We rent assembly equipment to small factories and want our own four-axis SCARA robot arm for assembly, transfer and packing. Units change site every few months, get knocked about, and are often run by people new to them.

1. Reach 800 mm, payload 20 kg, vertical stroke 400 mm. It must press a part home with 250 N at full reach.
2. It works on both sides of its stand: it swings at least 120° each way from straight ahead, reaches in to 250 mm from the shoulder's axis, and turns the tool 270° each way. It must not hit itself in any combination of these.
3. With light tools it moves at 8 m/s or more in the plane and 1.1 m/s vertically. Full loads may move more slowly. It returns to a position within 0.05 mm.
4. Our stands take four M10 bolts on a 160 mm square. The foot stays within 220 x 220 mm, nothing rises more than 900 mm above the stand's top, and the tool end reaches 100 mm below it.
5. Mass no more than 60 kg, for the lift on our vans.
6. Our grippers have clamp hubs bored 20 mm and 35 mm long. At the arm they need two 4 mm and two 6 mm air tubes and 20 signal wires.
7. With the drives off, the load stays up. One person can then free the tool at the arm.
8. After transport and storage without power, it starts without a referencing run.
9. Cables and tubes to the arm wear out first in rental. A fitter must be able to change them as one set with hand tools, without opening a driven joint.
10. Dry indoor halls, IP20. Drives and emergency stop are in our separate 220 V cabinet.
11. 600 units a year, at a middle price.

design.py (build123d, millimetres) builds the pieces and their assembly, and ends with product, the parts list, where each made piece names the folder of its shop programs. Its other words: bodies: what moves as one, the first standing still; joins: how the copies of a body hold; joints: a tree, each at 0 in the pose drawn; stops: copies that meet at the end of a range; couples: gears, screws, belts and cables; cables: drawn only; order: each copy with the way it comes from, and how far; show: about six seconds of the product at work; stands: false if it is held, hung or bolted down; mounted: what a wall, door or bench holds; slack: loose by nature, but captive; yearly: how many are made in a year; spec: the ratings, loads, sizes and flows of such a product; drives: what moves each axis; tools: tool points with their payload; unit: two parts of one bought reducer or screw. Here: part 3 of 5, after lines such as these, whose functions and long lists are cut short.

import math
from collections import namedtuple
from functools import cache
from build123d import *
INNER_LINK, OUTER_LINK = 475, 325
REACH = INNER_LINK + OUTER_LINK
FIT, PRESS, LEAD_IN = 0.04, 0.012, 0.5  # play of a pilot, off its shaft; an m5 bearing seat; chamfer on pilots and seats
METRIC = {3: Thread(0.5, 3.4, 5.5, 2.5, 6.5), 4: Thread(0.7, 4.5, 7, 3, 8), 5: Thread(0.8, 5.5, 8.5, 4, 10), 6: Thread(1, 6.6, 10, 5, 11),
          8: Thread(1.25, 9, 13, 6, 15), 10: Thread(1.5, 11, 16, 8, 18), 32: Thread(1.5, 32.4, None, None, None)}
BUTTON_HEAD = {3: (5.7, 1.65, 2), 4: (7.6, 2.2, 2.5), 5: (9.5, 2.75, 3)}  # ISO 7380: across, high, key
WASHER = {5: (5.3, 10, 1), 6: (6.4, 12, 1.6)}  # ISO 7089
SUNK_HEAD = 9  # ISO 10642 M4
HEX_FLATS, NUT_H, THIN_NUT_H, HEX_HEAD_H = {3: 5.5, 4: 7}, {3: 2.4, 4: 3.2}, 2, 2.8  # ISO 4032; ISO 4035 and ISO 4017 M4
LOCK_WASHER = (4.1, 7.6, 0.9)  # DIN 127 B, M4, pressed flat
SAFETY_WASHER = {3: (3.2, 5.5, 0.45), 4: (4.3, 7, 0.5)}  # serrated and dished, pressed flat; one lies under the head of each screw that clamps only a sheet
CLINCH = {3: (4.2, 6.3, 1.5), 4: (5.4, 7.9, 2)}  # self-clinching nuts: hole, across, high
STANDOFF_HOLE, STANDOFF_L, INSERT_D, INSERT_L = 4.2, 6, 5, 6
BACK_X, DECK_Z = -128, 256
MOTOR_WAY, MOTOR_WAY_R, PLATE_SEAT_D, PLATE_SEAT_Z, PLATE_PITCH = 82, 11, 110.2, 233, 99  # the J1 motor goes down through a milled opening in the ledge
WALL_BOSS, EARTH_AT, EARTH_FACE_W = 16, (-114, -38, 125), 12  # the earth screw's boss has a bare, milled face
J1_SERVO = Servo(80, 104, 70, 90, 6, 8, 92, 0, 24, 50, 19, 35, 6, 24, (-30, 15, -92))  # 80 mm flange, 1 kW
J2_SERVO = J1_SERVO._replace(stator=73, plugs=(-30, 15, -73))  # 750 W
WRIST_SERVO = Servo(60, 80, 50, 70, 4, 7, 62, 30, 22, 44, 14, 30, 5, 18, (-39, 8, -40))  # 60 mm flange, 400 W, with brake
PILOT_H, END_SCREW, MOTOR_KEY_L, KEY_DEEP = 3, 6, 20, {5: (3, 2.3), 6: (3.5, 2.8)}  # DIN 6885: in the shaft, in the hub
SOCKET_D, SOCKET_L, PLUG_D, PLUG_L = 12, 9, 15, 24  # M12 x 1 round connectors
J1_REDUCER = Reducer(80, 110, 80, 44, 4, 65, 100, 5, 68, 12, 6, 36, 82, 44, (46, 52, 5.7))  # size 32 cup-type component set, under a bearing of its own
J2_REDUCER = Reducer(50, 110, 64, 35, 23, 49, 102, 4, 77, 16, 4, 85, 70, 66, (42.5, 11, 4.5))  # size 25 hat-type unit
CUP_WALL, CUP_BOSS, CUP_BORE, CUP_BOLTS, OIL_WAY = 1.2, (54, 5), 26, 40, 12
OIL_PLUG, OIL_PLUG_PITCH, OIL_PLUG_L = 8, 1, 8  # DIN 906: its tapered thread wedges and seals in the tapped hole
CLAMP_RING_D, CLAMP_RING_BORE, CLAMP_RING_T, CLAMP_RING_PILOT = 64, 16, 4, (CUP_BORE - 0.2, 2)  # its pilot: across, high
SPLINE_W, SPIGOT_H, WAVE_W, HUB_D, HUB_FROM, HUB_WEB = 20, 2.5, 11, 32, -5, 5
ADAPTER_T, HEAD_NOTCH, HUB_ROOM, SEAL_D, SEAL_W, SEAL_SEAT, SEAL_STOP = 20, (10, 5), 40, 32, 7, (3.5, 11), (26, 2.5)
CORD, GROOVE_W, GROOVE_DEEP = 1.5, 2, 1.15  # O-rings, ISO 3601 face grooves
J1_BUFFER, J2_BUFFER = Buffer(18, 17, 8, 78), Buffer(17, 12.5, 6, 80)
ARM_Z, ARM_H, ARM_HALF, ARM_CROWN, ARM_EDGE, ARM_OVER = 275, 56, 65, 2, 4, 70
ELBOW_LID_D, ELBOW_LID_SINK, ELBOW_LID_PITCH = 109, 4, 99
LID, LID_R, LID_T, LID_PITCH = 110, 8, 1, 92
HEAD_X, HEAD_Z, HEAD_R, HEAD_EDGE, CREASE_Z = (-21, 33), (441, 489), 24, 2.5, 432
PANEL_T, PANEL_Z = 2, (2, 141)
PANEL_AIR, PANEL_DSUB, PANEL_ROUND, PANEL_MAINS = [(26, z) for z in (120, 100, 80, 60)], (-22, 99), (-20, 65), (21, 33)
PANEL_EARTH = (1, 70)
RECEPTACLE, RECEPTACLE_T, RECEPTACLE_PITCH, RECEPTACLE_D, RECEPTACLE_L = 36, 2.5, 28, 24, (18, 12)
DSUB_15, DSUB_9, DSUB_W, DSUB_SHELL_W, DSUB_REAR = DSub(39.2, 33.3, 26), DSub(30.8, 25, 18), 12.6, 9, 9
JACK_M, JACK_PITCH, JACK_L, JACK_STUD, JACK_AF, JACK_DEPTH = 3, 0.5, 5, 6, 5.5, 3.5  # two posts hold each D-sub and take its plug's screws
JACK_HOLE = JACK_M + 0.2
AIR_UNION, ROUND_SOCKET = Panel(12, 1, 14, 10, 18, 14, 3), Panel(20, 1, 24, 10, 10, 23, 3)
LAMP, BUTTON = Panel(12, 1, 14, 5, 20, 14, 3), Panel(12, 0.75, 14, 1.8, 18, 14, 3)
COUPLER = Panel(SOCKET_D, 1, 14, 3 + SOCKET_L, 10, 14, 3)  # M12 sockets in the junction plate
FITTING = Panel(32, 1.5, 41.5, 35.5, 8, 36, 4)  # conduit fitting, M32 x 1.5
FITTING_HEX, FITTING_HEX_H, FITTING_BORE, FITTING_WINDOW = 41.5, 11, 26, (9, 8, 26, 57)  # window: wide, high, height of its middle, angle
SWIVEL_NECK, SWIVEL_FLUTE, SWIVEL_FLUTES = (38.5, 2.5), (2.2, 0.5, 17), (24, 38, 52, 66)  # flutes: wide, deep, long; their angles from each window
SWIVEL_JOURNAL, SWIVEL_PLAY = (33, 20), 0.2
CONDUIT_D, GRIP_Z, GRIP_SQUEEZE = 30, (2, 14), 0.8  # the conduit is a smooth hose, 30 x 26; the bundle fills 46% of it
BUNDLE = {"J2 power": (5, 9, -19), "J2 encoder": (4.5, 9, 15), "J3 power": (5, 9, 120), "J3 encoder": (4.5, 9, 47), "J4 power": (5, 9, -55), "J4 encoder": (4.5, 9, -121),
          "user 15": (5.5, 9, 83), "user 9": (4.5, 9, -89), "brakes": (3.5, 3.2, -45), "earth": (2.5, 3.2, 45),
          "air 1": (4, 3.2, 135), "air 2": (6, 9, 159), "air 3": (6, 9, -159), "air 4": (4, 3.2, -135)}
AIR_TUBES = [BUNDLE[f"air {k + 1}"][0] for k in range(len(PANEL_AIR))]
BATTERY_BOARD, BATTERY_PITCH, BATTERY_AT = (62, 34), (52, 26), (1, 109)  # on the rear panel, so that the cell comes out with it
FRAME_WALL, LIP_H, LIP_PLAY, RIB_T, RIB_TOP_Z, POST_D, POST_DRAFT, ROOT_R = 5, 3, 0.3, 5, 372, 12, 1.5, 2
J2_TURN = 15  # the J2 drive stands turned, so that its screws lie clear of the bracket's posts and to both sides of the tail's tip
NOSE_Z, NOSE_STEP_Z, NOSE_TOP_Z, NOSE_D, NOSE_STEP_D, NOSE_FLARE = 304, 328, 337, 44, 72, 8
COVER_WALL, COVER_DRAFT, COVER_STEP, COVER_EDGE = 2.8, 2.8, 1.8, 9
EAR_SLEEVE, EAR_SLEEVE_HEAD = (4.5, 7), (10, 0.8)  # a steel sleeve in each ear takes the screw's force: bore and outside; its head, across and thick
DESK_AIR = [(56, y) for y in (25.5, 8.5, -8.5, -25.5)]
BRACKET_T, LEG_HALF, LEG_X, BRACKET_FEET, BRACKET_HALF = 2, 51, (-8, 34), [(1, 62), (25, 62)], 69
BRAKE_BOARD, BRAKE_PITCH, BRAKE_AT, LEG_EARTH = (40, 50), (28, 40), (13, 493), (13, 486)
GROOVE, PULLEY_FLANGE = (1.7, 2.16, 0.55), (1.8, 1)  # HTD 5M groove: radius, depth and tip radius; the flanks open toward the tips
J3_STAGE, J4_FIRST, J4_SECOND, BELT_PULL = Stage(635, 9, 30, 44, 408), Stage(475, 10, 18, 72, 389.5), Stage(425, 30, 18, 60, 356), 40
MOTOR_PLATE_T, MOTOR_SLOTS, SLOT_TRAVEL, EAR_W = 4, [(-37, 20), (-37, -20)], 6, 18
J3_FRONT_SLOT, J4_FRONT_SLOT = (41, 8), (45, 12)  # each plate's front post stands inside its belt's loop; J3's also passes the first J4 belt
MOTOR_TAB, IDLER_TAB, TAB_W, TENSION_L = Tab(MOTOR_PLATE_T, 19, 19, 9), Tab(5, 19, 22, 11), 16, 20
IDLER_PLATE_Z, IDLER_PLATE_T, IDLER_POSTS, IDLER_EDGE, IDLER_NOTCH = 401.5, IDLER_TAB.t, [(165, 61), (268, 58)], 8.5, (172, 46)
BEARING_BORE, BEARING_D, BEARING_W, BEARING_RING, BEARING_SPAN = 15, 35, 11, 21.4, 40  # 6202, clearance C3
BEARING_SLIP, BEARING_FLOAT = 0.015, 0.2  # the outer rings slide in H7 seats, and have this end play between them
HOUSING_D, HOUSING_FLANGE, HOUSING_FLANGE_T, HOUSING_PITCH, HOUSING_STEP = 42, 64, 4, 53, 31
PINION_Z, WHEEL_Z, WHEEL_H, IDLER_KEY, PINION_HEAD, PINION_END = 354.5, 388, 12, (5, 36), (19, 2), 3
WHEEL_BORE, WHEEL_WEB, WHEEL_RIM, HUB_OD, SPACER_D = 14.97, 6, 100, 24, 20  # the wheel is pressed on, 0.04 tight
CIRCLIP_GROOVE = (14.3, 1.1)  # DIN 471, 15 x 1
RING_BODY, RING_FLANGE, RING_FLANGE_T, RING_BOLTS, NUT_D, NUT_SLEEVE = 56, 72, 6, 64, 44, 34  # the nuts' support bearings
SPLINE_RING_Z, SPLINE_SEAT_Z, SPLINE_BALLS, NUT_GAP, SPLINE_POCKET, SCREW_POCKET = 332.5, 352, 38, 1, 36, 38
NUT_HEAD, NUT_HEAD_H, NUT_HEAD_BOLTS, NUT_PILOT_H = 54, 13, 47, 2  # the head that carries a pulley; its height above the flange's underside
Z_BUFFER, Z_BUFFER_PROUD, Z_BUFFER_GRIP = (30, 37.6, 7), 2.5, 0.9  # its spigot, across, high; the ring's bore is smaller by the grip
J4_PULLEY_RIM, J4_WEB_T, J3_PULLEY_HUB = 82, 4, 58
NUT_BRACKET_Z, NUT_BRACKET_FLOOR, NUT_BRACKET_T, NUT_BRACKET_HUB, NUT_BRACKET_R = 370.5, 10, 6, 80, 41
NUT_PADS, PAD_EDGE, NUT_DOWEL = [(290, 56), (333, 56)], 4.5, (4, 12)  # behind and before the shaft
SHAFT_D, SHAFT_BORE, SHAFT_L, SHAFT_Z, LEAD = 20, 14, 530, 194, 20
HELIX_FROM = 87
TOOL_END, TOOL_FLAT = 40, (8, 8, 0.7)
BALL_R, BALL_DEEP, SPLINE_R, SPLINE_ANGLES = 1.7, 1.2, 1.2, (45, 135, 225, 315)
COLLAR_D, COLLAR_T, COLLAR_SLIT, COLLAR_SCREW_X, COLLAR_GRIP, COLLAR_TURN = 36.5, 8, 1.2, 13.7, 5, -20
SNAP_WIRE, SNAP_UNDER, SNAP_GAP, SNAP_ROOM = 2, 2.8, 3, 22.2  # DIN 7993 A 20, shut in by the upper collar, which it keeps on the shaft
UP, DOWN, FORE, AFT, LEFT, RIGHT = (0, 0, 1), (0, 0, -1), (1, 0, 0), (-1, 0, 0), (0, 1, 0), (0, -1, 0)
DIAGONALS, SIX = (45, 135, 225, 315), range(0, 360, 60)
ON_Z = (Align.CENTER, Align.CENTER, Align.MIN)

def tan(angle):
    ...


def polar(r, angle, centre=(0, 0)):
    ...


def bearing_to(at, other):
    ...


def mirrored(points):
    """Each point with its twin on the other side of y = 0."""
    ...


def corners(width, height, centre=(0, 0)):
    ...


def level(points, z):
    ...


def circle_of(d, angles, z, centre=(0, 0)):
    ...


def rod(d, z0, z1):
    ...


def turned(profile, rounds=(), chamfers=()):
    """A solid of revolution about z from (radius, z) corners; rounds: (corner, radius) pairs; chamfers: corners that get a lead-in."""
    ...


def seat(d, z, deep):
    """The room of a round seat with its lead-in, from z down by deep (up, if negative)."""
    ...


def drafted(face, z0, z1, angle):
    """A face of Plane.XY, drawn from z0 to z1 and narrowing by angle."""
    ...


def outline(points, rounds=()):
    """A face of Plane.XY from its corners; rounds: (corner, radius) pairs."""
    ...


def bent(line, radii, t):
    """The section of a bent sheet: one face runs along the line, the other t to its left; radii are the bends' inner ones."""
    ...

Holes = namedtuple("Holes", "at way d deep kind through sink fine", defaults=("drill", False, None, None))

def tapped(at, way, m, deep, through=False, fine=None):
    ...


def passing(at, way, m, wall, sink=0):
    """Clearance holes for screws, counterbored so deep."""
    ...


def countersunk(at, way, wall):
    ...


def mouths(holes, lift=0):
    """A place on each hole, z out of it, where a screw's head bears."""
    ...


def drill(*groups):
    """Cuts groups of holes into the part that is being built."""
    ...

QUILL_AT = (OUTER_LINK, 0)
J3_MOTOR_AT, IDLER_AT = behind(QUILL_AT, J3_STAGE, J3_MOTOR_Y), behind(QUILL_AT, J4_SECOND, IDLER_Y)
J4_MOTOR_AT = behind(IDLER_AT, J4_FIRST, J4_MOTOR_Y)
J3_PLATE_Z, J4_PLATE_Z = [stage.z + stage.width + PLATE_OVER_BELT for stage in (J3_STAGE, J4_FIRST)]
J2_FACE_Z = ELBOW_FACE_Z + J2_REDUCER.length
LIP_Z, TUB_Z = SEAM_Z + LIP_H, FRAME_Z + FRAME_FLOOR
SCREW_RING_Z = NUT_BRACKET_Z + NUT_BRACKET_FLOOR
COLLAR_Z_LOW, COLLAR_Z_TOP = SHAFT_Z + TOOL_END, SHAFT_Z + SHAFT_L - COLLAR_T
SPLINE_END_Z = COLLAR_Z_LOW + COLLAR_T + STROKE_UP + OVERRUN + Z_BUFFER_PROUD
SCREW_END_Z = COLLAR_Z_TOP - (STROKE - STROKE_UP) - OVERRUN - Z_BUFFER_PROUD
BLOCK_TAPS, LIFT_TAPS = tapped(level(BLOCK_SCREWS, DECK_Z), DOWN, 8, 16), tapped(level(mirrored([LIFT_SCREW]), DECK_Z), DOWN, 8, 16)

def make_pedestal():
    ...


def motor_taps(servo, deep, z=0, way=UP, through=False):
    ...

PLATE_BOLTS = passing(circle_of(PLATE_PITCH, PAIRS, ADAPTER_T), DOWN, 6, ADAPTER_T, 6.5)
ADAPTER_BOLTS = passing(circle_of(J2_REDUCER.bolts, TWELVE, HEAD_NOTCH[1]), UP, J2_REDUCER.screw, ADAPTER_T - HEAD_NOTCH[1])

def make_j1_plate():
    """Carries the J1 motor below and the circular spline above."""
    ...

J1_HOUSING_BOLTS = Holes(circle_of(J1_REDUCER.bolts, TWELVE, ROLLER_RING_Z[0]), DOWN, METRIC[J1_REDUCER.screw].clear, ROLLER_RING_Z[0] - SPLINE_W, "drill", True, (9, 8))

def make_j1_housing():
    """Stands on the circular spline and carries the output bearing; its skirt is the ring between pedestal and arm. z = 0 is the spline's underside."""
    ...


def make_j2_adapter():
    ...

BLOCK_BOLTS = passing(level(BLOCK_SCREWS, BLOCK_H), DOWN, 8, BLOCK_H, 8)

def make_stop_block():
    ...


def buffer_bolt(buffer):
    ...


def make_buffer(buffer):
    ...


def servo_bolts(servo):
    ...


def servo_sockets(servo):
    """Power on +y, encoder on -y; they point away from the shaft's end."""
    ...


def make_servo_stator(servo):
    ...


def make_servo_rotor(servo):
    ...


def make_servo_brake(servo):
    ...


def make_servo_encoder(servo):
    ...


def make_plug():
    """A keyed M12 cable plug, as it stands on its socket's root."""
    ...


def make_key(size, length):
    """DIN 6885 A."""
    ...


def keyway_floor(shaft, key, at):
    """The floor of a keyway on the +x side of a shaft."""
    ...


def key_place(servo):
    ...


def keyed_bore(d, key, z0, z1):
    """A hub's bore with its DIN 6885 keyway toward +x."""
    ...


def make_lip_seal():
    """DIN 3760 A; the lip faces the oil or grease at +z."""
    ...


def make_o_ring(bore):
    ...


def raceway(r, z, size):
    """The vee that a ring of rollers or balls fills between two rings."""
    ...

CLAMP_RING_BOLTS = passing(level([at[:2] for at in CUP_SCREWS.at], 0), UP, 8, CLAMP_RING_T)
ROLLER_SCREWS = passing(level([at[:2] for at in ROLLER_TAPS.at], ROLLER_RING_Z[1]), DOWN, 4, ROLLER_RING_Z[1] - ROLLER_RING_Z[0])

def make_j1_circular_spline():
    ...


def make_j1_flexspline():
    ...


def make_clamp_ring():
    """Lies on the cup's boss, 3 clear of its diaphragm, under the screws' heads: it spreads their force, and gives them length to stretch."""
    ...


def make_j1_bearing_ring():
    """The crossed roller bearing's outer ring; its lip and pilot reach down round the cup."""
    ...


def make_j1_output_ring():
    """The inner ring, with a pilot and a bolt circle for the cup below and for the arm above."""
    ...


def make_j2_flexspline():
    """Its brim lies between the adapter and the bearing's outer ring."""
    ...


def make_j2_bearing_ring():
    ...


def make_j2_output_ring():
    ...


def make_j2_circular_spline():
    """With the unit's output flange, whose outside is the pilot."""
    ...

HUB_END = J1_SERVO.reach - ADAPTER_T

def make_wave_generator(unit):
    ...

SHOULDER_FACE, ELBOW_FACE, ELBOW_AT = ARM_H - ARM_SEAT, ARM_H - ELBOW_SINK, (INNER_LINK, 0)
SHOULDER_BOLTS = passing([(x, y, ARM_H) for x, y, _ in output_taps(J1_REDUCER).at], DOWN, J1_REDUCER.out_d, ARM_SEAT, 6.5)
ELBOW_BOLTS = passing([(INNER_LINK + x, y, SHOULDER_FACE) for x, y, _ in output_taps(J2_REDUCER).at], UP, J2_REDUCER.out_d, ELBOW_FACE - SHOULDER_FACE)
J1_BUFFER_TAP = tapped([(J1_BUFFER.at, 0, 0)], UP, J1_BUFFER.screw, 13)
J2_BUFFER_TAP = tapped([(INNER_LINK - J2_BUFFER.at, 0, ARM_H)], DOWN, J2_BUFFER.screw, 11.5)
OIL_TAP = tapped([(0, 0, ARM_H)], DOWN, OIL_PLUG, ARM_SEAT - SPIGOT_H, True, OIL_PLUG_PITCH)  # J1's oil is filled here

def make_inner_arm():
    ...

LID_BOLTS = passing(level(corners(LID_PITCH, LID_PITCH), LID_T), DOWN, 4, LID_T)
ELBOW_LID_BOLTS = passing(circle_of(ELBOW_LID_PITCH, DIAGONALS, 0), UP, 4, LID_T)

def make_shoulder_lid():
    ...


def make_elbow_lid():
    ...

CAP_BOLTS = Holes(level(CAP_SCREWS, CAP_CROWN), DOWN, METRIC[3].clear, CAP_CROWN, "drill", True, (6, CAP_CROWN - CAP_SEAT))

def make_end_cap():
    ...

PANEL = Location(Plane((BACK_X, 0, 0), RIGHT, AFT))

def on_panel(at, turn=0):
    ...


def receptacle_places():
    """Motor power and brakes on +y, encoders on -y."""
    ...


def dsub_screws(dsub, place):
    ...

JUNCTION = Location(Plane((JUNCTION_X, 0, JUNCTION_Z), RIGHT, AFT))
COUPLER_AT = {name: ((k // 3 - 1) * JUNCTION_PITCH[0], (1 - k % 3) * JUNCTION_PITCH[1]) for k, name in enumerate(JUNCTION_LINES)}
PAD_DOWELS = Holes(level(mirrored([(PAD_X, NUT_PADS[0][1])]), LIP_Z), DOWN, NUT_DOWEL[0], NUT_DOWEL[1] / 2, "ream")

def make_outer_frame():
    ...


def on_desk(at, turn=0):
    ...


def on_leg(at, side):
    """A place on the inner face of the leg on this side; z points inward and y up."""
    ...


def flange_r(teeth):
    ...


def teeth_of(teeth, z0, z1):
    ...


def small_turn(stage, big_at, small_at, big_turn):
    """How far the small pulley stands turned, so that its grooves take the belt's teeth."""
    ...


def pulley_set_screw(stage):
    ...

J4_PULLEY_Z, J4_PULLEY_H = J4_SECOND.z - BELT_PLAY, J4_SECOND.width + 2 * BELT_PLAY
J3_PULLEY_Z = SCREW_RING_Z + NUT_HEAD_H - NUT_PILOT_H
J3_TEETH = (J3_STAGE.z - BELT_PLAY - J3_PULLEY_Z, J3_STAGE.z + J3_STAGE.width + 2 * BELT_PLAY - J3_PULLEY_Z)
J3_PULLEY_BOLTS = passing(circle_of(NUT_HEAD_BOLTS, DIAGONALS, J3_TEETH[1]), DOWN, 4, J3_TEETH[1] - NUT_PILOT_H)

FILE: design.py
def make_j3_pulley():
    """Its flange keeps the belt up, the motor pulley's flange keeps it down."""
    (low, top), hub, rim = J3_TEETH, J3_PULLEY_HUB / 2, flange_r(J3_STAGE.big)
    with BuildPart() as pulley:
        add([turned([(0, 0), (hub, 0), (hub, low - PULLEY_FLANGE[1]), (rim, low - PULLEY_FLANGE[1]), (rim, low), (0, low)]), teeth_of(J3_STAGE.big, low, top)])
        add([seat(NUT_HEAD, 0, -NUT_PILOT_H), seat(SCREW_POCKET, top, top)], mode=Mode.SUBTRACT)
        drill(J3_PULLEY_BOLTS)
    return pulley.part


HOUSING_Z, HOUSING_H = IDLER_PLATE_Z - HOUSING_FLANGE_T, 2 * BEARING_W + BEARING_SPAN
WHEEL_HUB_H = HOUSING_Z - WHEEL_Z
WHEEL_HOLES = Holes(circle_of(64, SIX, WHEEL_WEB), DOWN, 20, WHEEL_WEB, "drill", True)  # they lighten it


def make_idler_wheel():
    t = PULLEY_FLANGE[1]
    with BuildPart() as wheel:
        add([rod(2 * flange_r(J4_FIRST.big), 0, t), teeth_of(J4_FIRST.big, t, WHEEL_H)])
        add(rod(WHEEL_RIM, WHEEL_WEB, WHEEL_H), mode=Mode.SUBTRACT)
        add(rod(HUB_OD, 0, WHEEL_HUB_H))
        add([keyed_bore(WHEEL_BORE, IDLER_KEY[0], 0, WHEEL_HUB_H), seat(WHEEL_BORE, 0, -1)], mode=Mode.SUBTRACT)
        drill(WHEEL_HOLES)
    return wheel.part


PINION_H, CIRCLIP_AT = WHEEL_Z - PINION_Z, HOUSING_Z + HOUSING_H - PINION_Z
PINION_L = CIRCLIP_AT + CIRCLIP_GROOVE[1] + PINION_END
IDLER_KEYWAY = keyway_floor(BEARING_BORE, IDLER_KEY[0], PINION_H + WHEEL_HUB_H - 0.5 - IDLER_KEY[1] / 2)  # one key for pinion and wheel


def make_pinion():
    """A pulley with two flanges, ordered with bore, keyway and a recess for the shaft's head."""
    t, across = PULLEY_FLANGE[1], 2 * flange_r(J4_SECOND.small)
    with BuildPart() as pinion:
        add([rod(across, 0, t), teeth_of(J4_SECOND.small, t, PINION_H - t), rod(across, PINION_H - t, PINION_H)])
        add([keyed_bore(BEARING_BORE, IDLER_KEY[0], 0, PINION_H), seat(PINION_HEAD[0] + 1, 0, -PINION_HEAD[1]), seat(BEARING_BORE, PINION_HEAD[1], -1)], mode=Mode.SUBTRACT)
    return pinion.part


def make_pinion_shaft():
    r, head, groove, over = (BEARING_BORE + PRESS) / 2, PINION_HEAD[0] / 2, CIRCLIP_GROOVE[0] / 2, CIRCLIP_AT + CIRCLIP_GROOVE[1]
    with BuildPart() as shaft:
        add(turned([(0, 0), (head, 0), (head, PINION_HEAD[1]), (r, PINION_HEAD[1]), (r, CIRCLIP_AT), (groove, CIRCLIP_AT), (groove, over), (r, over), (r, PINION_L), (0, PINION_L)],
                   chamfers=[(head, 0), (r, PINION_L)]))
        with BuildSketch(IDLER_KEYWAY):
            SlotOverall(IDLER_KEY[1], IDLER_KEY[0])
        extrude(amount=IDLER_KEY[0], mode=Mode.SUBTRACT)
    return shaft.part


def make_bearing_spacer():
    with BuildPart() as spacer:
        Cylinder(SPACER_D / 2, BEARING_SPAN, align=ON_Z)
        add(seat(BEARING_BORE + 0.2, BEARING_SPAN, BEARING_SPAN), mode=Mode.SUBTRACT)
    return spacer.part


HOUSING_SEAT, HOUSING_SEAT_H = BEARING_D + BEARING_SLIP, (BEARING_W, BEARING_W + BEARING_FLOAT)
HOUSING_BOLTS = countersunk(circle_of(HOUSING_PITCH, DIAGONALS, 0), UP, HOUSING_FLANGE_T)


def make_idler_housing():
    """Its flange lies under the plate, in the wheel's recess."""
    r, rim = HOUSING_D / 2, HOUSING_FLANGE / 2
    with BuildPart() as housing:
        add(turned([(0, 0), (rim, 0), (rim, HOUSING_FLANGE_T), (r, HOUSING_FLANGE_T), (r, HOUSING_H), (0, HOUSING_H)], chamfers=[(r, HOUSING_H)]))
        add([rod(HOUSING_STEP, 0, HOUSING_H), seat(HOUSING_SEAT, 0, -HOUSING_SEAT_H[0]), seat(HOUSING_SEAT, HOUSING_H, HOUSING_SEAT_H[1])], mode=Mode.SUBTRACT)
        drill(HOUSING_BOLTS)
    return housing.part


def make_bearing_ring(inner):
    r = BEARING_RING / 2
    if inner:
        return turned([(BEARING_BORE / 2, 0), (r, 0), (r, BEARING_W), (BEARING_BORE / 2, BEARING_W)])
    low, top, r = 0.3, BEARING_W - 0.3, r + 0.03
    return turned([(r, low), (r + 3, low), (r + 3, 0), (BEARING_D / 2, 0), (BEARING_D / 2, BEARING_W), (r + 3, BEARING_W), (r + 3, top), (r, top)],
                  [((BEARING_D / 2, z), 0.3) for z in (0, BEARING_W)])


def make_circlip():
    """DIN 471, 15 x 1."""
    r = CIRCLIP_GROOVE[0] / 2
    with BuildPart() as clip:
        with BuildSketch():
            with Locations((0, 0.45)):
                Circle(r + 1.75)
            with Locations((0, -r - 1)):
                RectangleRounded(10, 4, 1)
            Circle(r, mode=Mode.SUBTRACT)
            Rectangle(3.3, 2 * r, align=(Align.CENTER, Align.MAX), mode=Mode.SUBTRACT)
            with Locations((3.3, -r - 1.2), (-3.3, -r - 1.2)):
                Circle(0.85, mode=Mode.SUBTRACT)
        extrude(amount=1)
    return clip.part


IDLER_SLOTS = [(x - IDLER_AT[0], y - IDLER_AT[1]) for x, y in mirrored(IDLER_POSTS)]
HOUSING_TAPS = tapped(circle_of(HOUSING_PITCH, DIAGONALS, IDLER_PLATE_T), DOWN, 4, IDLER_PLATE_T, True)


def tab_bend_x(tab, post_at):
    """Where a tab's bend begins; its inner radius is one thickness."""
    return post_at[0] - tab.back + tab.t


def tab_tap(tab, post_at):
    return tapped([(post_at[0] - tab.back - tab.t, post_at[1], -tab.drop)], FORE, 4, tab.t, True)


def tension_tab(tab, post_at):
    """A hexagon screw in the tab pushes on the post and draws the belt tight; a thin nut locks it."""
    x = post_at[0] - tab.back
    section = bent([(x, tab.t - tab.high), (x, 0), (tab_bend_x(tab, post_at) + 1, 0)], [tab.t], tab.t)
    return Solid.extrude(Plane.XZ.offset(TAB_W / 2 - post_at[1]) * section, (0, TAB_W, 0))


def idler_flat():
    """The idler's plate, about the pinion shaft, up to the bends of its two tabs; it slides in its slots to tighten the wide belt."""
    (rear, rear_y), (front, front_y) = IDLER_POSTS
    root = tab_bend_x(IDLER_TAB, (rear, rear_y))
    side = [(front + IDLER_EDGE + 2, front_y + IDLER_EDGE), (rear + 20, rear_y + TAB_W / 2), (root, rear_y + TAB_W / 2), (root, rear_y - TAB_W / 2), (rear, rear_y - TAB_W / 2), IDLER_NOTCH]
    points = [(x - IDLER_AT[0], y - IDLER_AT[1]) for x, y in side + [(x, -y) for x, y in side[::-1]]]
    with BuildSketch() as flat:
        add(outline(points, [(at, 5) for at in points if at[0] > root - IDLER_AT[0] + 1]))
        Circle(HOUSING_D / 2 + 0.15, mode=Mode.SUBTRACT)
        with Locations(*IDLER_SLOTS):
            SlotCenterToCenter(SLOT_TRAVEL - 2, METRIC[5].clear, mode=Mode.SUBTRACT)
    return flat.face()


def make_idler_plate():
    with BuildPart() as plate:
        extrude(idler_flat(), IDLER_PLATE_T, dir=UP)
        add([tension_tab(IDLER_TAB, at) for at in IDLER_SLOTS[:2]])
        drill(HOUSING_TAPS, *[tab_tap(IDLER_TAB, at) for at in IDLER_SLOTS[:2]])
    return plate.part


WRIST_TAPS = motor_taps(WRIST_SERVO, MOTOR_PLATE_T, MOTOR_PLATE_T, DOWN, True)


def motor_flat(post_at, front):
    """A motor's plate, about its shaft, up to the bend of the tab behind this post."""
    half, rear = WRIST_SERVO.square / 2, MOTOR_SLOTS[0][0] - SLOT_TRAVEL / 2 - 7
    with BuildSketch() as flat:
        with Locations(((half + rear) / 2, 0)):
            RectangleRounded(half - rear, 2 * half, 2)
        SlotCenterPoint((front[0] - 10, front[1]), (front[0] + SLOT_TRAVEL / 2, front[1]), EAR_W)
        with Locations((tab_bend_x(MOTOR_TAB, post_at), post_at[1])):
            Rectangle(10, TAB_W, align=(Align.MIN, Align.CENTER))
        Circle(WRIST_SERVO.pilot / 2 + 0.1, mode=Mode.SUBTRACT)
        with Locations(*MOTOR_SLOTS, front):
            SlotCenterToCenter(SLOT_TRAVEL, METRIC[5].clear, mode=Mode.SUBTRACT)
    return flat.face()


def motor_plate(post_at, front):
    with BuildPart() as plate:
        extrude(motor_flat(post_at, front), MOTOR_PLATE_T, dir=UP)
        add(tension_tab(MOTOR_TAB, post_at))
        drill(WRIST_TAPS, tab_tap(MOTOR_TAB, post_at))
    return plate.part


def make_j3_motor_plate():
    return motor_plate(MOTOR_SLOTS[0], J3_FRONT_SLOT)


def make_j4_motor_plate():
    return motor_plate(MOTOR_SLOTS[1], J4_FRONT_SLOT)


# ================================================================ screw-spline unit, about the shaft's axis
NUT_BRACKET_H = LIP_Z + NUT_BRACKET_T - NUT_BRACKET_Z
BRACKET_BOLTS = passing([(x - OUTER_LINK, y, NUT_BRACKET_H) for x, y in mirrored(NUT_PADS)], DOWN, 4, NUT_BRACKET_T)
BRACKET_DOWELS = Holes([(x - OUTER_LINK, y, NUT_BRACKET_H) for x, y, _ in PAD_DOWELS.at], DOWN, NUT_DOWEL[0] + 0.03, NUT_BRACKET_T, "ream", True)
BRACKET_TAPS = tapped(circle_of(RING_BOLTS, SIX, NUT_BRACKET_FLOOR), DOWN, 4, NUT_BRACKET_FLOOR, True)


def nut_bracket_outline():
    front = NUT_PADS[1][0] + PAD_EDGE - OUTER_LINK
    with BuildSketch() as flat:
        with Locations((front, 0)):
            RectangleRounded(front + NUT_BRACKET_R + 1, 2 * (NUT_PADS[0][1] + PAD_EDGE), PAD_EDGE, align=(Align.MAX, Align.CENTER))
        Circle(NUT_BRACKET_R)
        fillet(flat.vertices().filter_by(lambda v: abs(math.hypot(v.X, v.Y) - NUT_BRACKET_R) < 0.01 and abs(v.Y) > 1), 10)
    return flat.face()


def make_nut_bracket():
    """Bridges the frame over the J4 pulley; its cup reaches down into that pulley and holds the screw nut's bearing."""
    under, hub = NUT_BRACKET_H - NUT_BRACKET_T, NUT_BRACKET_HUB / 2
    with BuildPart() as bracket:
        add([turned([(0, 0), (hub, 0), (hub, under), (0, under)]), drafted(nut_bracket_outline(), under, NUT_BRACKET_H, 0)])
        add([seat(RING_FLANGE + 1, NUT_BRACKET_H, NUT_BRACKET_H - NUT_BRACKET_FLOOR), seat(RING_BODY, NUT_BRACKET_FLOOR, NUT_BRACKET_FLOOR)], mode=Mode.SUBTRACT)
        drill(BRACKET_BOLTS, BRACKET_DOWELS, BRACKET_TAPS)
    return bracket.part


# In a nut and its bearing, z = 0 is the flange's underside.
RING_SCREWS = passing(circle_of(RING_BOLTS, SIX, RING_FLANGE_T), DOWN, 4, RING_FLANGE_T)
NUT_HEAD_T = NUT_HEAD_H - RING_FLANGE_T - 0.5
SPLINE_TAPS, SCREW_TAPS = [tapped(circle_of(NUT_HEAD_BOLTS, angles, NUT_HEAD_H), DOWN, 4, NUT_HEAD_T, True) for angles in (SIX, DIAGONALS)]
Z_BUFFER_SEAT = Z_BUFFER[2] - Z_BUFFER_PROUD


def ball_rows(low, play=0.0):
    """The two rows of a nut's angular contact bearing."""
    return [at for z in (low + 3.5, RING_FLANGE_T - 3.5) for at in raceway(NUT_D / 2 + play, z, 2 + play)]


def make_nut_ring(low):
    r, body = NUT_D / 2 + 0.03, (RING_BODY - FIT) / 2
    with BuildPart() as ring:
        add(turned([(r, low), (body, low), (body, 0), (RING_FLANGE / 2, 0), (RING_FLANGE / 2, RING_FLANGE_T), (r, RING_FLANGE_T), *ball_rows(low, 0.03)[::-1]], chamfers=[(body, low)]))
        drill(RING_SCREWS)
    return ring.part


def nut_outside(ring_low, pocket):
    """A rotary nut from its sleeve up, through its bearing and over its head to the pocket's rim."""
    r, head, neck = NUT_D / 2, (NUT_HEAD - FIT) / 2, NUT_HEAD_H - NUT_HEAD_T
    return [(NUT_SLEEVE / 2, ring_low + 0.5), (r, ring_low + 0.5), *ball_rows(ring_low), (r, neck), (head, neck), (head, NUT_HEAD_H), (pocket / 2, NUT_HEAD_H)]


def make_spline_nut():
    """The screw nut's sleeve goes down into its head; the buffer sits on its lower end."""
    bore, step, low = SHAFT_D / 2 + 0.02, Z_BUFFER[0] / 2, SPLINE_END_Z - SPLINE_SEAT_Z
    outside, floor = nut_outside(SPLINE_RING_Z - SPLINE_SEAT_Z, SPLINE_POCKET), low + SPLINE_BALLS
    with BuildPart() as nut:
        add(turned([(bore, low), (step, low), (step, low + Z_BUFFER_SEAT), (NUT_SLEEVE / 2, low + Z_BUFFER_SEAT), *outside, (SPLINE_POCKET / 2, floor), (bore, floor)],
                   chamfers=[(step, low), outside[-2]]))
        with Locations(*circle_of(SHAFT_D, SPLINE_ANGLES, low + 1)):  # the rows of balls in the shaft's grooves
            Cylinder(SPLINE_R - 0.02, SPLINE_BALLS - 1, align=ON_Z)
        drill(SPLINE_TAPS)
    return nut.part


def make_screw_nut():
    """The upper collar goes down into its head, onto the buffer."""
    bore, step, outside = SHAFT_D / 2 + 0.05, Z_BUFFER[0] / 2, nut_outside(-NUT_BRACKET_FLOOR, SCREW_POCKET)
    low, end = SPLINE_END_Z + SPLINE_BALLS + NUT_GAP - SCREW_RING_Z, SCREW_END_Z - SCREW_RING_Z
    with BuildPart() as nut:
        add(turned([(bore, low), (NUT_SLEEVE / 2, low), *outside, (SCREW_POCKET / 2, end - Z_BUFFER_SEAT), (step, end - Z_BUFFER_SEAT), (step, end), (bore, end)],
                   chamfers=[(NUT_SLEEVE / 2, low), outside[-2], (step, end)]))
        drill(SCREW_TAPS)
    return nut.part


def make_z_buffer():
    return make_sleeve(Z_BUFFER[0] - Z_BUFFER_GRIP, *Z_BUFFER[1:])


def make_shaft():
    """Hollow, with a right-hand ball groove that runs out at the top, four spline grooves, the snap ring's groove and a flat for the tool's clamp."""
    r = SHAFT_D / 2
    centre = r + BALL_R - BALL_DEEP
    with BuildPart() as turn:
        with BuildSketch(Plane.XZ):
            with Locations((centre, 0)):
                Circle(BALL_R)
        sweep(path=Edge.make_helix(LEAD, LEAD, centre), is_frenet=True)
    with BuildPart() as shaft:
        add(turned([(SHAFT_BORE / 2, 0), (r, 0), (r, SHAFT_L), (SHAFT_BORE / 2, SHAFT_L)], chamfers=[(r, 0), (r, SHAFT_L)]))
        with Locations((0, 0, SHAFT_L - SNAP_UNDER)):
            Torus(r + 0.03, SNAP_WIRE / 2 + 0.05, rotation=(0, 0, 200), mode=Mode.SUBTRACT)
        for z in range(HELIX_FROM, SHAFT_L, LEAD):
            add(turn.part.moved(Pos(0, 0, z)), mode=Mode.SUBTRACT, clean=False)
        add([rod(2 * SPLINE_R, -1, SHAFT_L + 1).moved(Pos(polar(r, angle))) for angle in SPLINE_ANGLES], mode=Mode.SUBTRACT, clean=False)
        with Locations((0, TOOL_FLAT[2] - r, TOOL_FLAT[0])):
            Box(10, 2, TOOL_FLAT[1], align=(Align.CENTER, Align.MAX, Align.MIN), mode=Mode.SUBTRACT)
    return shaft.part

def make_snap_ring():
    with BuildPart() as ring:
        Torus(SHAFT_D / 2, SNAP_WIRE / 2)
        Box(SHAFT_D, SNAP_GAP, 2 * SNAP_WIRE, align=(Align.MIN, Align.CENTER, Align.CENTER), mode=Mode.SUBTRACT)
    return ring.part


SNAP_FLOOR = COLLAR_T - SNAP_UNDER - SNAP_WIRE / 2
COLLAR_BOLT = Holes([(COLLAR_SCREW_X, -COLLAR_D / 2, COLLAR_T / 2)], LEFT, METRIC[3].clear, COLLAR_D / 2, "drill", True, (6, COLLAR_D / 2 - COLLAR_GRIP))
COLLAR_TAP = tapped([(COLLAR_SCREW_X, 0, COLLAR_T / 2)], LEFT, 3, COLLAR_D / 2, True)


def make_stop_collar():
    bore, r = SHAFT_D / 2, COLLAR_D / 2
    rim = [(bore, 0), (r, 0), (r, COLLAR_T), (bore, COLLAR_T)]
    with BuildPart() as collar:
        add(turned(rim, chamfers=rim[:3]))
        add(seat(SNAP_ROOM, COLLAR_T, COLLAR_T - SNAP_FLOOR), mode=Mode.SUBTRACT)
        Box(COLLAR_D, COLLAR_SLIT, COLLAR_T, align=(Align.MIN, Align.CENTER, Align.MIN), mode=Mode.SUBTRACT)
        with BuildSketch(Plane.XZ.offset(COLLAR_GRIP)):  # the seat of the screw's head, open to the outside
            SlotCenterPoint((r, COLLAR_T / 2), (COLLAR_SCREW_X, COLLAR_T / 2), COLLAR_BOLT.sink[0])
        extrude(amount=r, mode=Mode.SUBTRACT)
        drill(COLLAR_BOLT, COLLAR_TAP)
    return collar.part


# ================================================================ standard parts; z = 0 is the face that bears
def hexagon(flats, z0, z1):
    with BuildPart() as prism:
        with BuildSketch(Plane.XY.offset(z0)):
            RegularPolygon(flats / 2, 6, major_radius=False)
        extrude(amount=z1 - z0)
    return prism.part


def headed(m, length, head, key, socket, rounds=()):
    """A screw from its head's outline, with the hexagon socket from one height to another."""
    with BuildPart() as screw:
        add(turned([(0, -length), (0.4 * m, -length), (m / 2, 0.1 * m - length), *head, (0, head[-1][1])], rounds))
        add(hexagon(key, *socket), mode=Mode.SUBTRACT)
    return screw.part


@cache
def make_cap_screw(m, length):
    r = METRIC[m].head / 2
    return headed(m, length, [(m / 2, 0), (r, 0), (r, 0.9 * m), (r - 0.1 * m, m)], METRIC[m].key, (0.45 * m, m))


@cache
def make_button_screw(m, length):
    across, high, key = BUTTON_HEAD[m]
    shoulder = (0.42 * across, 0.7 * high)
    return headed(m, length, [(m / 2, 0), (across / 2, 0), (across / 2, 0.15 * high), shoulder, (0.62 * key, high)], key, (0.35 * high, high), [(shoulder, 0.8 * high)])


@cache
def make_sunk_screw(length):
    return headed(4, length, [(2, 2 - SUNK_HEAD / 2), (SUNK_HEAD / 2, 0)], 2.5, (-1.5, 0))


@cache
def make_set_screw(m, length):
    return headed(m, length, [(m / 2, 0)], m / 2, (-m / 2, 0))


def make_hex_screw(length):
    with BuildPart() as screw:
        add([hexagon(HEX_FLATS[4], 0, HEX_HEAD_H), turned([(0, -length), (2, -length), (2, 0), (0, 0)], chamfers=[(2, -length)])])
    return screw.part


@cache
def make_sleeve(bore, d, high):
    """A washer, a clinch standoff or, hanging down, an insert."""
    return turned([(bore / 2, 0), (d / 2, 0), (d / 2, high), (bore / 2, high)])


def make_ear_sleeve():
    """A headed compression limiter, as long under its head as the cover is thick."""
    (bore, r), rim, top = [d / 2 for d in EAR_SLEEVE], EAR_SLEEVE_HEAD[0] / 2, EAR_SLEEVE_HEAD[1]
    return turned([(bore, -COVER_WALL), (r, -COVER_WALL), (r, 0), (rim, 0), (rim, top), (bore, top)])


def make_dowel():
    r, length = NUT_DOWEL[0] / 2, NUT_DOWEL[1]
    return turned([(0, 0), (r, 0), (r, length), (0, length)], chamfers=[(r, 0), (r, length)])


def make_nut(m, flats, z0, z1):
    with BuildPart() as nut:
        add(hexagon(flats, z0, z1))
        add(rod(m, z0, z1), mode=Mode.SUBTRACT)
    return nut.part


def make_clinch_nut(m):
    hole, across, high = CLINCH[m]
    return turned([(m / 2, -0.9), (hole / 2, -0.9), (hole / 2, 0), (across / 2, 0), (across / 2, high), (m / 2, high)])


def make_stud():
    return turned([(0, 0), (2, 0), (2, 10), (0, 10)], chamfers=[(2, 10)])


def make_jack_standoff():
    up, down = (Align.CENTER, Align.CENTER, Align.MIN), (Align.CENTER, Align.CENTER, Align.MAX)
    with BuildPart() as standoff:
        Cylinder(0.59 * JACK_AF, JACK_L, align=up)
        chamfer(standoff.edges().filter_by(GeomType.CIRCLE), 0.08 * JACK_AF)  # turned ends, which cut the hexagon's corners
        with BuildSketch():
            RegularPolygon(JACK_AF / 2, 6, major_radius=False, rotation=30)
        extrude(amount=JACK_L, mode=Mode.INTERSECT)
        with Locations((0, 0, JACK_L)):
            Cylinder(JACK_M / 2, JACK_DEPTH, align=down, mode=Mode.SUBTRACT)  # female thread, at its major diameter
        Cylinder(JACK_M / 2 - 0.65 * JACK_PITCH, 1.5 * JACK_PITCH, align=down)  # undercut
        with Locations((0, 0, -1.5 * JACK_PITCH)):
            Cylinder(JACK_M / 2, JACK_STUD - 1.5 * JACK_PITCH, align=down)  # stud
        chamfer(standoff.edges().group_by(Axis.Z)[0], 0.6 * JACK_PITCH)
    return standoff.part


TERMINAL_T, TERMINAL_END = 0.8, (16, 0, 2.5)


def make_ring_terminal():
    with BuildPart() as terminal:
        with BuildSketch():
            Circle(4.25)
            Rectangle(9, 3.4, align=(Align.MIN, Align.CENTER))
            Circle(2.15, mode=Mode.SUBTRACT)
        extrude(amount=TERMINAL_T)
        with BuildSketch(Plane.YZ.offset(TERMINAL_END[0])):
            with Locations((0, TERMINAL_END[2])):
                Circle(2.45)
        extrude(amount=-8.5)
    return terminal.part


# Units that go through a panel: z = 0 is the panel's front. Each is one solid of its main material, without lens, insulator or collets
def make_panel_nut(unit):
    return make_nut(unit.thread, unit.nut, -PANEL_T - unit.nut_h, -PANEL_T)


def make_air_union(tube):
    unit = AIR_UNION
    with BuildPart() as union:
        add([hexagon(unit.head, 0, 4), rod(unit.thread, 2 - unit.rear, unit.high - 2), rod(tube + 3, -unit.rear, unit.high)])
        add([rod(tube + 4.5, unit.high - 1, unit.high), rod(tube + 4.5, -unit.rear, 1 - unit.rear)])  # release rings
        add(rod(tube + 0.1, -unit.rear, unit.high), mode=Mode.SUBTRACT)
    return union.part


def make_round_socket():
    unit = ROUND_SOCKET
    with BuildPart() as socket:
        add([rod(unit.head, 0, 2), rod(unit.thread, -unit.rear, unit.high)])
        add(rod(unit.thread - 4, 2, unit.high), mode=Mode.SUBTRACT)
        with Locations((0, 0, 2), *circle_of(10, range(0, 360, 45), 2)):
            Cylinder(0.6, 6, align=ON_Z)
    return socket.part


def make_lamp():
    r, lens = LAMP.thread / 2, (4.5, LAMP.high)
    return turned([(0, -LAMP.rear), (r, -LAMP.rear), (r, 0), (LAMP.head / 2, 0), (LAMP.head / 2, 2), (lens[0], 2), lens, (0, LAMP.high)], [(lens, 2.5)])


def make_button():
    r, rim = BUTTON.thread / 2, BUTTON.head / 2
    return turned([(0, -BUTTON.rear), (r, -BUTTON.rear), (r, 0), (rim, 0), (rim, 0.7), (rim - 0.8, 1.5), (4.5, 1.5), (4.5, BUTTON.high), (0, BUTTON.high)])


def make_coupler():
    """An M12 socket that is screwed into a sheet."""
    root = COUPLER.high - SOCKET_L
    with BuildPart() as socket:
        add([hexagon(COUPLER.head, 0, root), rod(COUPLER.thread, -COUPLER.rear, COUPLER.high)])
        add(rod(SOCKET_D - 3, root + 2, COUPLER.high), mode=Mode.SUBTRACT)
    return socket.part


def make_conduit_fitting():
    """The swivel fitting's fixed half."""
    with BuildPart() as fitting:
        add(hexagon(FITTING_HEX, 0, FITTING_HEX_H))
        add(rod(FITTING_HEX + 4.5, 0, FITTING_HEX_H), mode=Mode.INTERSECT)
        add([rod(FITTING.thread, -FITTING.rear, 0), rod(SWIVEL_JOURNAL[0], 0, SWIVEL_JOURNAL[1])])
        add(rod(FITTING_BORE, -FITTING.rear, SWIVEL_JOURNAL[1]), mode=Mode.SUBTRACT)
    return fitting.part


def make_conduit_swivel():
    """Its turning half, which holds the conduit."""
    wide, high, z, angle = FITTING_WINDOW
    r, neck, low, top = FITTING.head / 2, SWIVEL_NECK[0] / 2, FITTING_HEX_H + SWIVEL_PLAY / 2, FITTING.high
    rim = [(r - 0.3, low + SWIVEL_NECK[1]), (r - 0.3, top)]
    with BuildPart() as swivel:
        add(turned([(0, low), (neck, low), (neck, rim[0][1]), *rim, (0, top)], chamfers=rim))
        add([rod(SWIVEL_JOURNAL[0] + SWIVEL_PLAY, low, SWIVEL_JOURNAL[1] + SWIVEL_PLAY / 2), rod(CONDUIT_D + 0.6, low, top)], mode=Mode.SUBTRACT)
        with Locations((0, 0, z)), PolarLocations(r, 4, angle):  # the clips' windows
            Box(5, wide, high, mode=Mode.SUBTRACT)
            with Locations((-2.5, 0, 0)):
                Cylinder(1.8, wide - 1, rotation=(90, 0, 0))
        for turn in SWIVEL_FLUTES:
            with Locations((0, 0, top)), PolarLocations(rim[0][0], 4, angle + turn):
                Box(2 * SWIVEL_FLUTE[1], SWIVEL_FLUTE[0], SWIVEL_FLUTE[2], align=(Align.CENTER, Align.CENTER, Align.MAX), mode=Mode.SUBTRACT)
    return swivel.part


def make_cable_grip():
    """A slit rubber insert that closes a conduit fitting and holds each cable."""
    with BuildPart() as grip:
        with BuildSketch():
            Circle((FITTING_BORE + GRIP_SQUEEZE) / 2)
            for d, r, angle in BUNDLE.values():
                with Locations(polar(r, angle)):
                    Circle(d / 2, mode=Mode.SUBTRACT)
        extrude(amount=GRIP_Z[1] - GRIP_Z[0])
    return grip.part


RECEPTACLE_BOLTS = passing(level(corners(RECEPTACLE_PITCH, RECEPTACLE_PITCH), RECEPTACLE_T), DOWN, 3, RECEPTACLE_T)


def make_receptacle():
    """A flanged round connector with a key for its plug."""
    with BuildPart() as receptacle:
        with BuildSketch():
            RectangleRounded(RECEPTACLE, RECEPTACLE, 4)
        extrude(amount=RECEPTACLE_T)
        add([rod(RECEPTACLE_D, -RECEPTACLE_L[1], 0), rod(RECEPTACLE_D + 3, 0, RECEPTACLE_L[0])])
        add(rod(RECEPTACLE_D - 2, 6, RECEPTACLE_L[0]), mode=Mode.SUBTRACT)
        with Locations((0, RECEPTACLE_D / 2 - 1, 6)):
            Box(2, 2, 10, align=ON_Z)
        with Locations(*circle_of(15, range(15, 360, 30), 6), *circle_of(7, SIX, 6), (0, 0, 6)):
            Cylinder(0.75, 7, align=ON_Z)
        drill(RECEPTACLE_BOLTS)
    return receptacle.part


def dsub_bolts(dsub):
    return Holes(dsub_screws(dsub, Pos(0, 0, 1)), DOWN, JACK_HOLE, 1, "drill", True)


def make_dsub(dsub):
    with BuildPart() as socket:
        with BuildSketch():
            RectangleRounded(dsub.flange, DSUB_W, 1)
        extrude(amount=1)
        with BuildSketch(Plane.XY.offset(-DSUB_REAR)) as shell:
            Trapezoid(dsub.shell, DSUB_SHELL_W - 0.6, 80)
            fillet(shell.vertices(), 2)
        extrude(amount=DSUB_REAR + 7)
        drill(dsub_bolts(dsub))
    return socket.part


# ================================================================ where each group stands
FLIP = Rot(180, 0, 0)
ARM, ELBOW, QUILL = Pos(0, 0, ARM_Z), Pos(INNER_LINK, 0, 0), Pos(REACH, 0, 0)
J1_MOTOR, J2_MOTOR = Pos(0, 0, PLATE_SEAT_Z), ELBOW * Location((0, 0, J2_FACE_Z + ADAPTER_T), J2_TURN) * FLIP
J1_UNIT, J2_UNIT = J1_MOTOR * Pos(0, 0, ADAPTER_T), J2_MOTOR * Pos(0, 0, ADAPTER_T)
CLAMP_RING = J1_UNIT * Pos(0, 0, J1_REDUCER.cup_l - CUP_BOSS[1] - CLAMP_RING_T)
J3_PLATE, J4_PLATE = ELBOW * Pos(*J3_MOTOR_AT, J3_PLATE_Z), ELBOW * Pos(*J4_MOTOR_AT, J4_PLATE_Z)
J3_MOTOR, J4_MOTOR = [plate * Pos(0, 0, MOTOR_PLATE_T) * FLIP for plate in (J3_PLATE, J4_PLATE)]
IDLER_TURN = small_turn(J4_SECOND, QUILL_AT, IDLER_AT, 0)
J3_ROTOR = J3_MOTOR * Rot(0, 0, -small_turn(J3_STAGE, QUILL_AT, J3_MOTOR_AT, 0))
J4_ROTOR = J4_MOTOR * Rot(0, 0, -small_turn(J4_FIRST, IDLER_AT, J4_MOTOR_AT, IDLER_TURN))
IDLER_PLATE, HOUSING = [ELBOW * Pos(*IDLER_AT, z) for z in (IDLER_PLATE_Z, HOUSING_Z)]
PINION = ELBOW * Pos(*IDLER_AT, PINION_Z) * Rot(0, 0, IDLER_TURN)
SPLINE_NUT, SCREW_NUT = QUILL * Pos(0, 0, SPLINE_SEAT_Z), QUILL * Pos(0, 0, SCREW_RING_Z)
J4_PULLEY, J3_PULLEY = QUILL * Pos(0, 0, J4_PULLEY_Z), QUILL * Pos(0, 0, J3_PULLEY_Z)
NUT_BRACKET, NOSE = QUILL * Pos(0, 0, NUT_BRACKET_Z), QUILL * Pos(0, 0, NOSE_Z)
COLLARS = [QUILL * Location((0, 0, z), COLLAR_TURN) for z in (COLLAR_Z_LOW, COLLAR_Z_TOP)]
CAPS = [Location(Plane((x, 0, ARM_Z + ARM_H / 2), LEFT, way)) for x, way in ((-ARM_OVER, AFT), (INNER_LINK + ARM_OVER, FORE))]
SHOULDER_LID, ELBOW_LID = ARM * Pos(0, 0, ARM_H), ARM * Pos(*ELBOW_AT, ELBOW_LID_SINK - LID_T)
J1_STOP, J2_STOP = ARM * mouths(J1_BUFFER_TAP)[0], ARM * mouths(J2_BUFFER_TAP)[0]
BLOCK, HEAD_FITTING = Pos(0, 0, DECK_Z), Pos(0, 0, HEAD_Z[1])
BATTERY = PANEL * on_panel(BATTERY_AT, 90) * FLIP * Pos(0, 0, STANDOFF_L)
BRAKES = ELBOW * on_leg(BRAKE_AT, -1) * Pos(0, 0, STANDOFF_L - BRACKET_T)
BASE_EARTH = PANEL * on_panel(PANEL_EARTH) * Pos(0, 0, -PANEL_T) * FLIP
ARM_EARTH = ELBOW * on_leg(LEG_EARTH, 1)
BASE_TERMINAL, ARM_TERMINAL = BASE_EARTH * Rot(0, 0, 90), ARM_EARTH * Rot(0, 0, 90)
PANEL_UNIONS, DESK_UNIONS = [PANEL * on_panel(at) for at in PANEL_AIR], [ELBOW * on_desk(at, 0) for at in DESK_AIR]
RECEPTACLES = [PANEL * place for place in receptacle_places()]
RING_DROP = GROOVE_DEEP / 2
TABS = [(J3_PLATE, MOTOR_TAB, MOTOR_SLOTS[0]), (J4_PLATE, MOTOR_TAB, MOTOR_SLOTS[1]), *[(IDLER_PLATE, IDLER_TAB, at) for at in IDLER_SLOTS[:2]]]
EARTH = Location(Plane(EARTH_AT, DOWN, AFT))
EARTH_TERMINALS = [EARTH, EARTH * Location((0, 0, TERMINAL_T), 180)]  # from the power connector, to the outer arm
COUPLERS = {name: JUNCTION * Pos(*at, PANEL_T) for name, at in COUPLER_AT.items()}
ON_COUPLER = Pos(0, 0, COUPLER.high - SOCKET_L)
BRAKE_PLUGS = {"supply": (8, 10), "lamp": (-7, 10), "button": (11, -5), "J3 brake": (-11, -1), "J4 brake": (-7, -12)}  # on the brake board
BATTERY_PLUG = (-2, 13)  # on the battery board


def belt_place(stage, big_at, small_at):
    return ELBOW * Pos(*big_at, stage.z) * Rot(0, 0, bearing_to(small_at, big_at))


def tension_place(plate, tab, post_at):
    """Under the head of a tension screw whose tip bears on its post."""
    x = post_at[0] - POST_D / 2 - (tab.drop + 1.5) * tan(POST_DRAFT) - TENSION_L
    return plate * Location(Plane((x, post_at[1], -tab.drop), z_dir=AFT))


def set_screw_place(stage, length):
    return Location(Plane((0, WRIST_SERVO.shaft / 2 + length, pulley_set_screw(stage).at[0][2]), z_dir=LEFT))


def on_washers(holes, m):
    """Where the screws' heads bear when each has a safety washer under it."""
    return mouths(holes, SAFETY_WASHER[m][2])


def unions(places, tube):
    return [place for place, d in zip(places, AIR_TUBES) if d == tube]


if __name__ == "__main__":
    cap, button, sunk = make_cap_screw, make_button_screw, make_sunk_screw
    washer5, washer6, plug, seal = make_sleeve(*WASHER[5]), make_sleeve(*WASHER[6]), make_plug(), make_lip_seal()
    key6, key5 = make_key(J1_SERVO.key, MOTOR_KEY_L), make_key(WRIST_SERVO.key, MOTOR_KEY_L)
    wrist_stator, wrist_rotor = make_servo_stator(WRIST_SERVO), make_servo_rotor(WRIST_SERVO)
    wrist_brake, wrist_encoder = make_servo_brake(WRIST_SERVO), make_servo_encoder(WRIST_SERVO)
    end_cap, collar, fitting, grip, receptacle = make_end_cap(), make_stop_collar(), make_conduit_fitting(), make_cable_grip(), make_receptacle()
    union4, union6, union_nut = make_air_union(4), make_air_union(6), make_panel_nut(AIR_UNION)
    outer_ring, inner_ring, dowel, clinch3, clinch4 = make_bearing_ring(False), make_bearing_ring(True), make_dowel(), make_clinch_nut(3), make_clinch_nut(4)
    nut3, nut4, thin_nut = make_nut(3, HEX_FLATS[3], 0, NUT_H[3]), make_nut(4, HEX_FLATS[4], 0, NUT_H[4]), make_nut(4, HEX_FLATS[4], 0, THIN_NUT_H)
    jack_post, tension_screw, lock_washer = make_jack_standoff(), make_hex_screw(TENSION_L), make_sleeve(*LOCK_WASHER)
    standoff, insert = make_sleeve(3, STANDOFF_HOLE, STANDOFF_L), make_sleeve(4, INSERT_D, -INSERT_L)
    stud, terminal, dsub15 = make_stud(), make_ring_terminal(), make_dsub(DSUB_15)
    swivel, coupler, z_buffer = make_conduit_swivel(), make_coupler(), make_z_buffer()
    safety3, safety4, ear_sleeve = make_sleeve(*SAFETY_WASHER[3]), make_sleeve(*SAFETY_WASHER[4]), make_ear_sleeve()
    bearings = [HOUSING * Pos(0, 0, z) for z in (0, HOUSING_H - BEARING_W)]
    assembly = Compound(children=[
        Location() * make_pedestal(),  # Pedestal-1
        *[at * cap(8, 12) for at in mouths(LIFT_TAPS)],  # Blanking screw
        BLOCK * make_stop_block(),  # Stop block-1
        *[BLOCK * at * cap(8, 20) for at in mouths(BLOCK_BOLTS)],  # Stop block screw
        J1_MOTOR * make_j1_plate(),  # J1 plate-1
        *[J1_MOTOR * at * cap(6, 25) for at in mouths(PLATE_BOLTS)],  # J1 plate screw
        J1_MOTOR * Pos(0, 0, SEAL_SEAT[1] - SEAL_W) * seal,  # J1 seal-1
        J1_MOTOR * make_servo_stator(J1_SERVO),  # J1 motor stator-1
        J1_MOTOR * make_servo_rotor(J1_SERVO),  # J1 motor rotor-1
        J1_MOTOR * make_servo_encoder(J1_SERVO),  # J1 encoder-1
        J1_MOTOR * servo_sockets(J1_SERVO)[0] * plug,  # J1 power plug-1
        J1_MOTOR * servo_sockets(J1_SERVO)[1] * plug,  # J1 encoder plug-1
        *[J1_MOTOR * at * cap(6, 20) for at in mouths(servo_bolts(J1_SERVO))],  # J1 motor screw
        J1_MOTOR * key_place(J1_SERVO) * key6,  # J1 key-1
        J1_UNIT * make_wave_generator(J1_REDUCER),  # J1 wave generator-1
        J1_UNIT * Pos(0, 0, HUB_END + HUB_WEB) * washer6,  # J1 end washer-1
        J1_UNIT * Pos(0, 0, HUB_END + HUB_WEB + WASHER[6][2]) * cap(END_SCREW, 16),  # J1 end screw-1
        J1_UNIT * Pos(0, 0, -RING_DROP) * make_o_ring(J1_REDUCER.ring),  # J1 input O-ring-1
        J1_UNIT * make_j1_circular_spline(),  # J1 circular spline-1
        J1_UNIT * make_j1_housing(),  # J1 housing-1
        *[J1_UNIT * at * cap(5, 40) for at in mouths(J1_HOUSING_BOLTS)],  # J1 reducer screw
        J1_UNIT * make_j1_bearing_ring(),  # J1 bearing ring-1
        *[J1_UNIT * at * cap(4, 30) for at in mouths(ROLLER_SCREWS)],  # J1 bearing screw
        J1_UNIT * make_j1_flexspline(),  # J1 flexspline-1
        CLAMP_RING * make_clamp_ring(),  # J1 clamp ring-1
        *[CLAMP_RING * at * cap(8, 20) for at in mouths(CLAMP_RING_BOLTS)],  # J1 flexspline screw
        J1_UNIT * make_j1_output_ring(),  # J1 output ring-1
        J1_UNIT * Pos(0, 0, J1_REDUCER.length + RING_DROP) * make_o_ring(J1_REDUCER.out_ring),  # J1 output O-ring-1
        ARM * make_inner_arm(),  # Inner arm-1

        *[ARM * at * cap(6, 16) for at in mouths(SHOULDER_BOLTS)],  # Shoulder screw
        ARM * mouths(OIL_TAP, -0.5)[0] * make_set_screw(OIL_PLUG, OIL_PLUG_L),  # Oil plug-1
        *[ARM * at * cap(4, 20) for at in mouths(ELBOW_BOLTS)],  # Elbow screw
        J1_STOP * make_buffer(J1_BUFFER),  # J1 buffer-1
        J1_STOP * mouths(buffer_bolt(J1_BUFFER))[0] * cap(8, 20),  # J1 buffer screw-1
        J2_STOP * make_buffer(J2_BUFFER),  # J2 buffer-1
        J2_STOP * mouths(buffer_bolt(J2_BUFFER))[0] * cap(6, 16),  # J2 buffer screw-1
        SHOULDER_LID * make_shoulder_lid(),  # Shoulder lid-1
        *[SHOULDER_LID * at * safety4 for at in mouths(LID_BOLTS)],  # Shoulder lid washer
        *[SHOULDER_LID * at * button(4, 8) for at in on_washers(LID_BOLTS, 4)],  # Shoulder lid screw
        ELBOW_LID * make_elbow_lid(),  # Elbow lid-1
        *[ELBOW_LID * at * safety4 for at in mouths(ELBOW_LID_BOLTS)],  # Elbow lid washer
        *[ELBOW_LID * at * button(4, 8) for at in on_washers(ELBOW_LID_BOLTS, 4)],  # Elbow lid screw
        *[place * end_cap for place in CAPS],  # End cap
        *[place * at * cap(3, 10) for place in CAPS for at in mouths(CAP_BOLTS)],  # End cap screw
        J2_UNIT * Pos(0, 0, J2_REDUCER.length + RING_DROP) * make_o_ring(J2_REDUCER.out_ring),  # J2 output O-ring-1
        J2_UNIT * make_j2_output_ring(),  # J2 output ring-1
        J2_UNIT * make_j2_flexspline(),  # J2 flexspline-1
        J2_UNIT * make_j2_bearing_ring(),  # J2 bearing ring-1
        J2_UNIT * Rot(0, 0, J2_TURN) * make_j2_circular_spline(),  # J2 circular spline-1
        J2_UNIT * Pos(0, 0, -RING_DROP) * make_o_ring(J2_REDUCER.ring),  # J2 input O-ring-1
        J2_MOTOR * make_j2_adapter(),  # J2 adapter-1
        *[J2_MOTOR * at * cap(4, 40) for at in mouths(ADAPTER_BOLTS)],  # J2 reducer screw
        J2_MOTOR * Pos(0, 0, SEAL_SEAT[1] - SEAL_W) * seal,  # J2 seal-1
        J2_MOTOR * make_servo_stator(J2_SERVO),  # J2 motor stator-1
        J2_MOTOR * make_servo_rotor(J2_SERVO),  # J2 motor rotor-1
        J2_MOTOR * make_servo_encoder(J2_SERVO),  # J2 encoder-1
        J2_MOTOR * servo_sockets(J2_SERVO)[0] * plug,  # J2 power plug-1
        J2_MOTOR * servo_sockets(J2_SERVO)[1] * plug,  # J2 encoder plug-1
        *[J2_MOTOR * at * cap(6, 20) for at in mouths(servo_bolts(J2_SERVO))],  # J2 motor screw
        J2_MOTOR * key_place(J2_SERVO) * key6,  # J2 key-1
        J2_UNIT * make_wave_generator(J2_REDUCER),  # J2 wave generator-1
        J2_UNIT * Pos(0, 0, HUB_END + HUB_WEB) * washer6,  # J2 end washer-1
        J2_UNIT * Pos(0, 0, HUB_END + HUB_WEB + WASHER[6][2]) * cap(END_SCREW, 16),  # J2 end screw-1
        ELBOW * make_outer_frame(),  # Outer frame-1
        SPLINE_NUT * make_nut_ring(SPLINE_RING_Z - SPLINE_SEAT_Z),  # Spline nut bearing-1
        SPLINE_NUT * make_spline_nut(),  # Spline nut-1
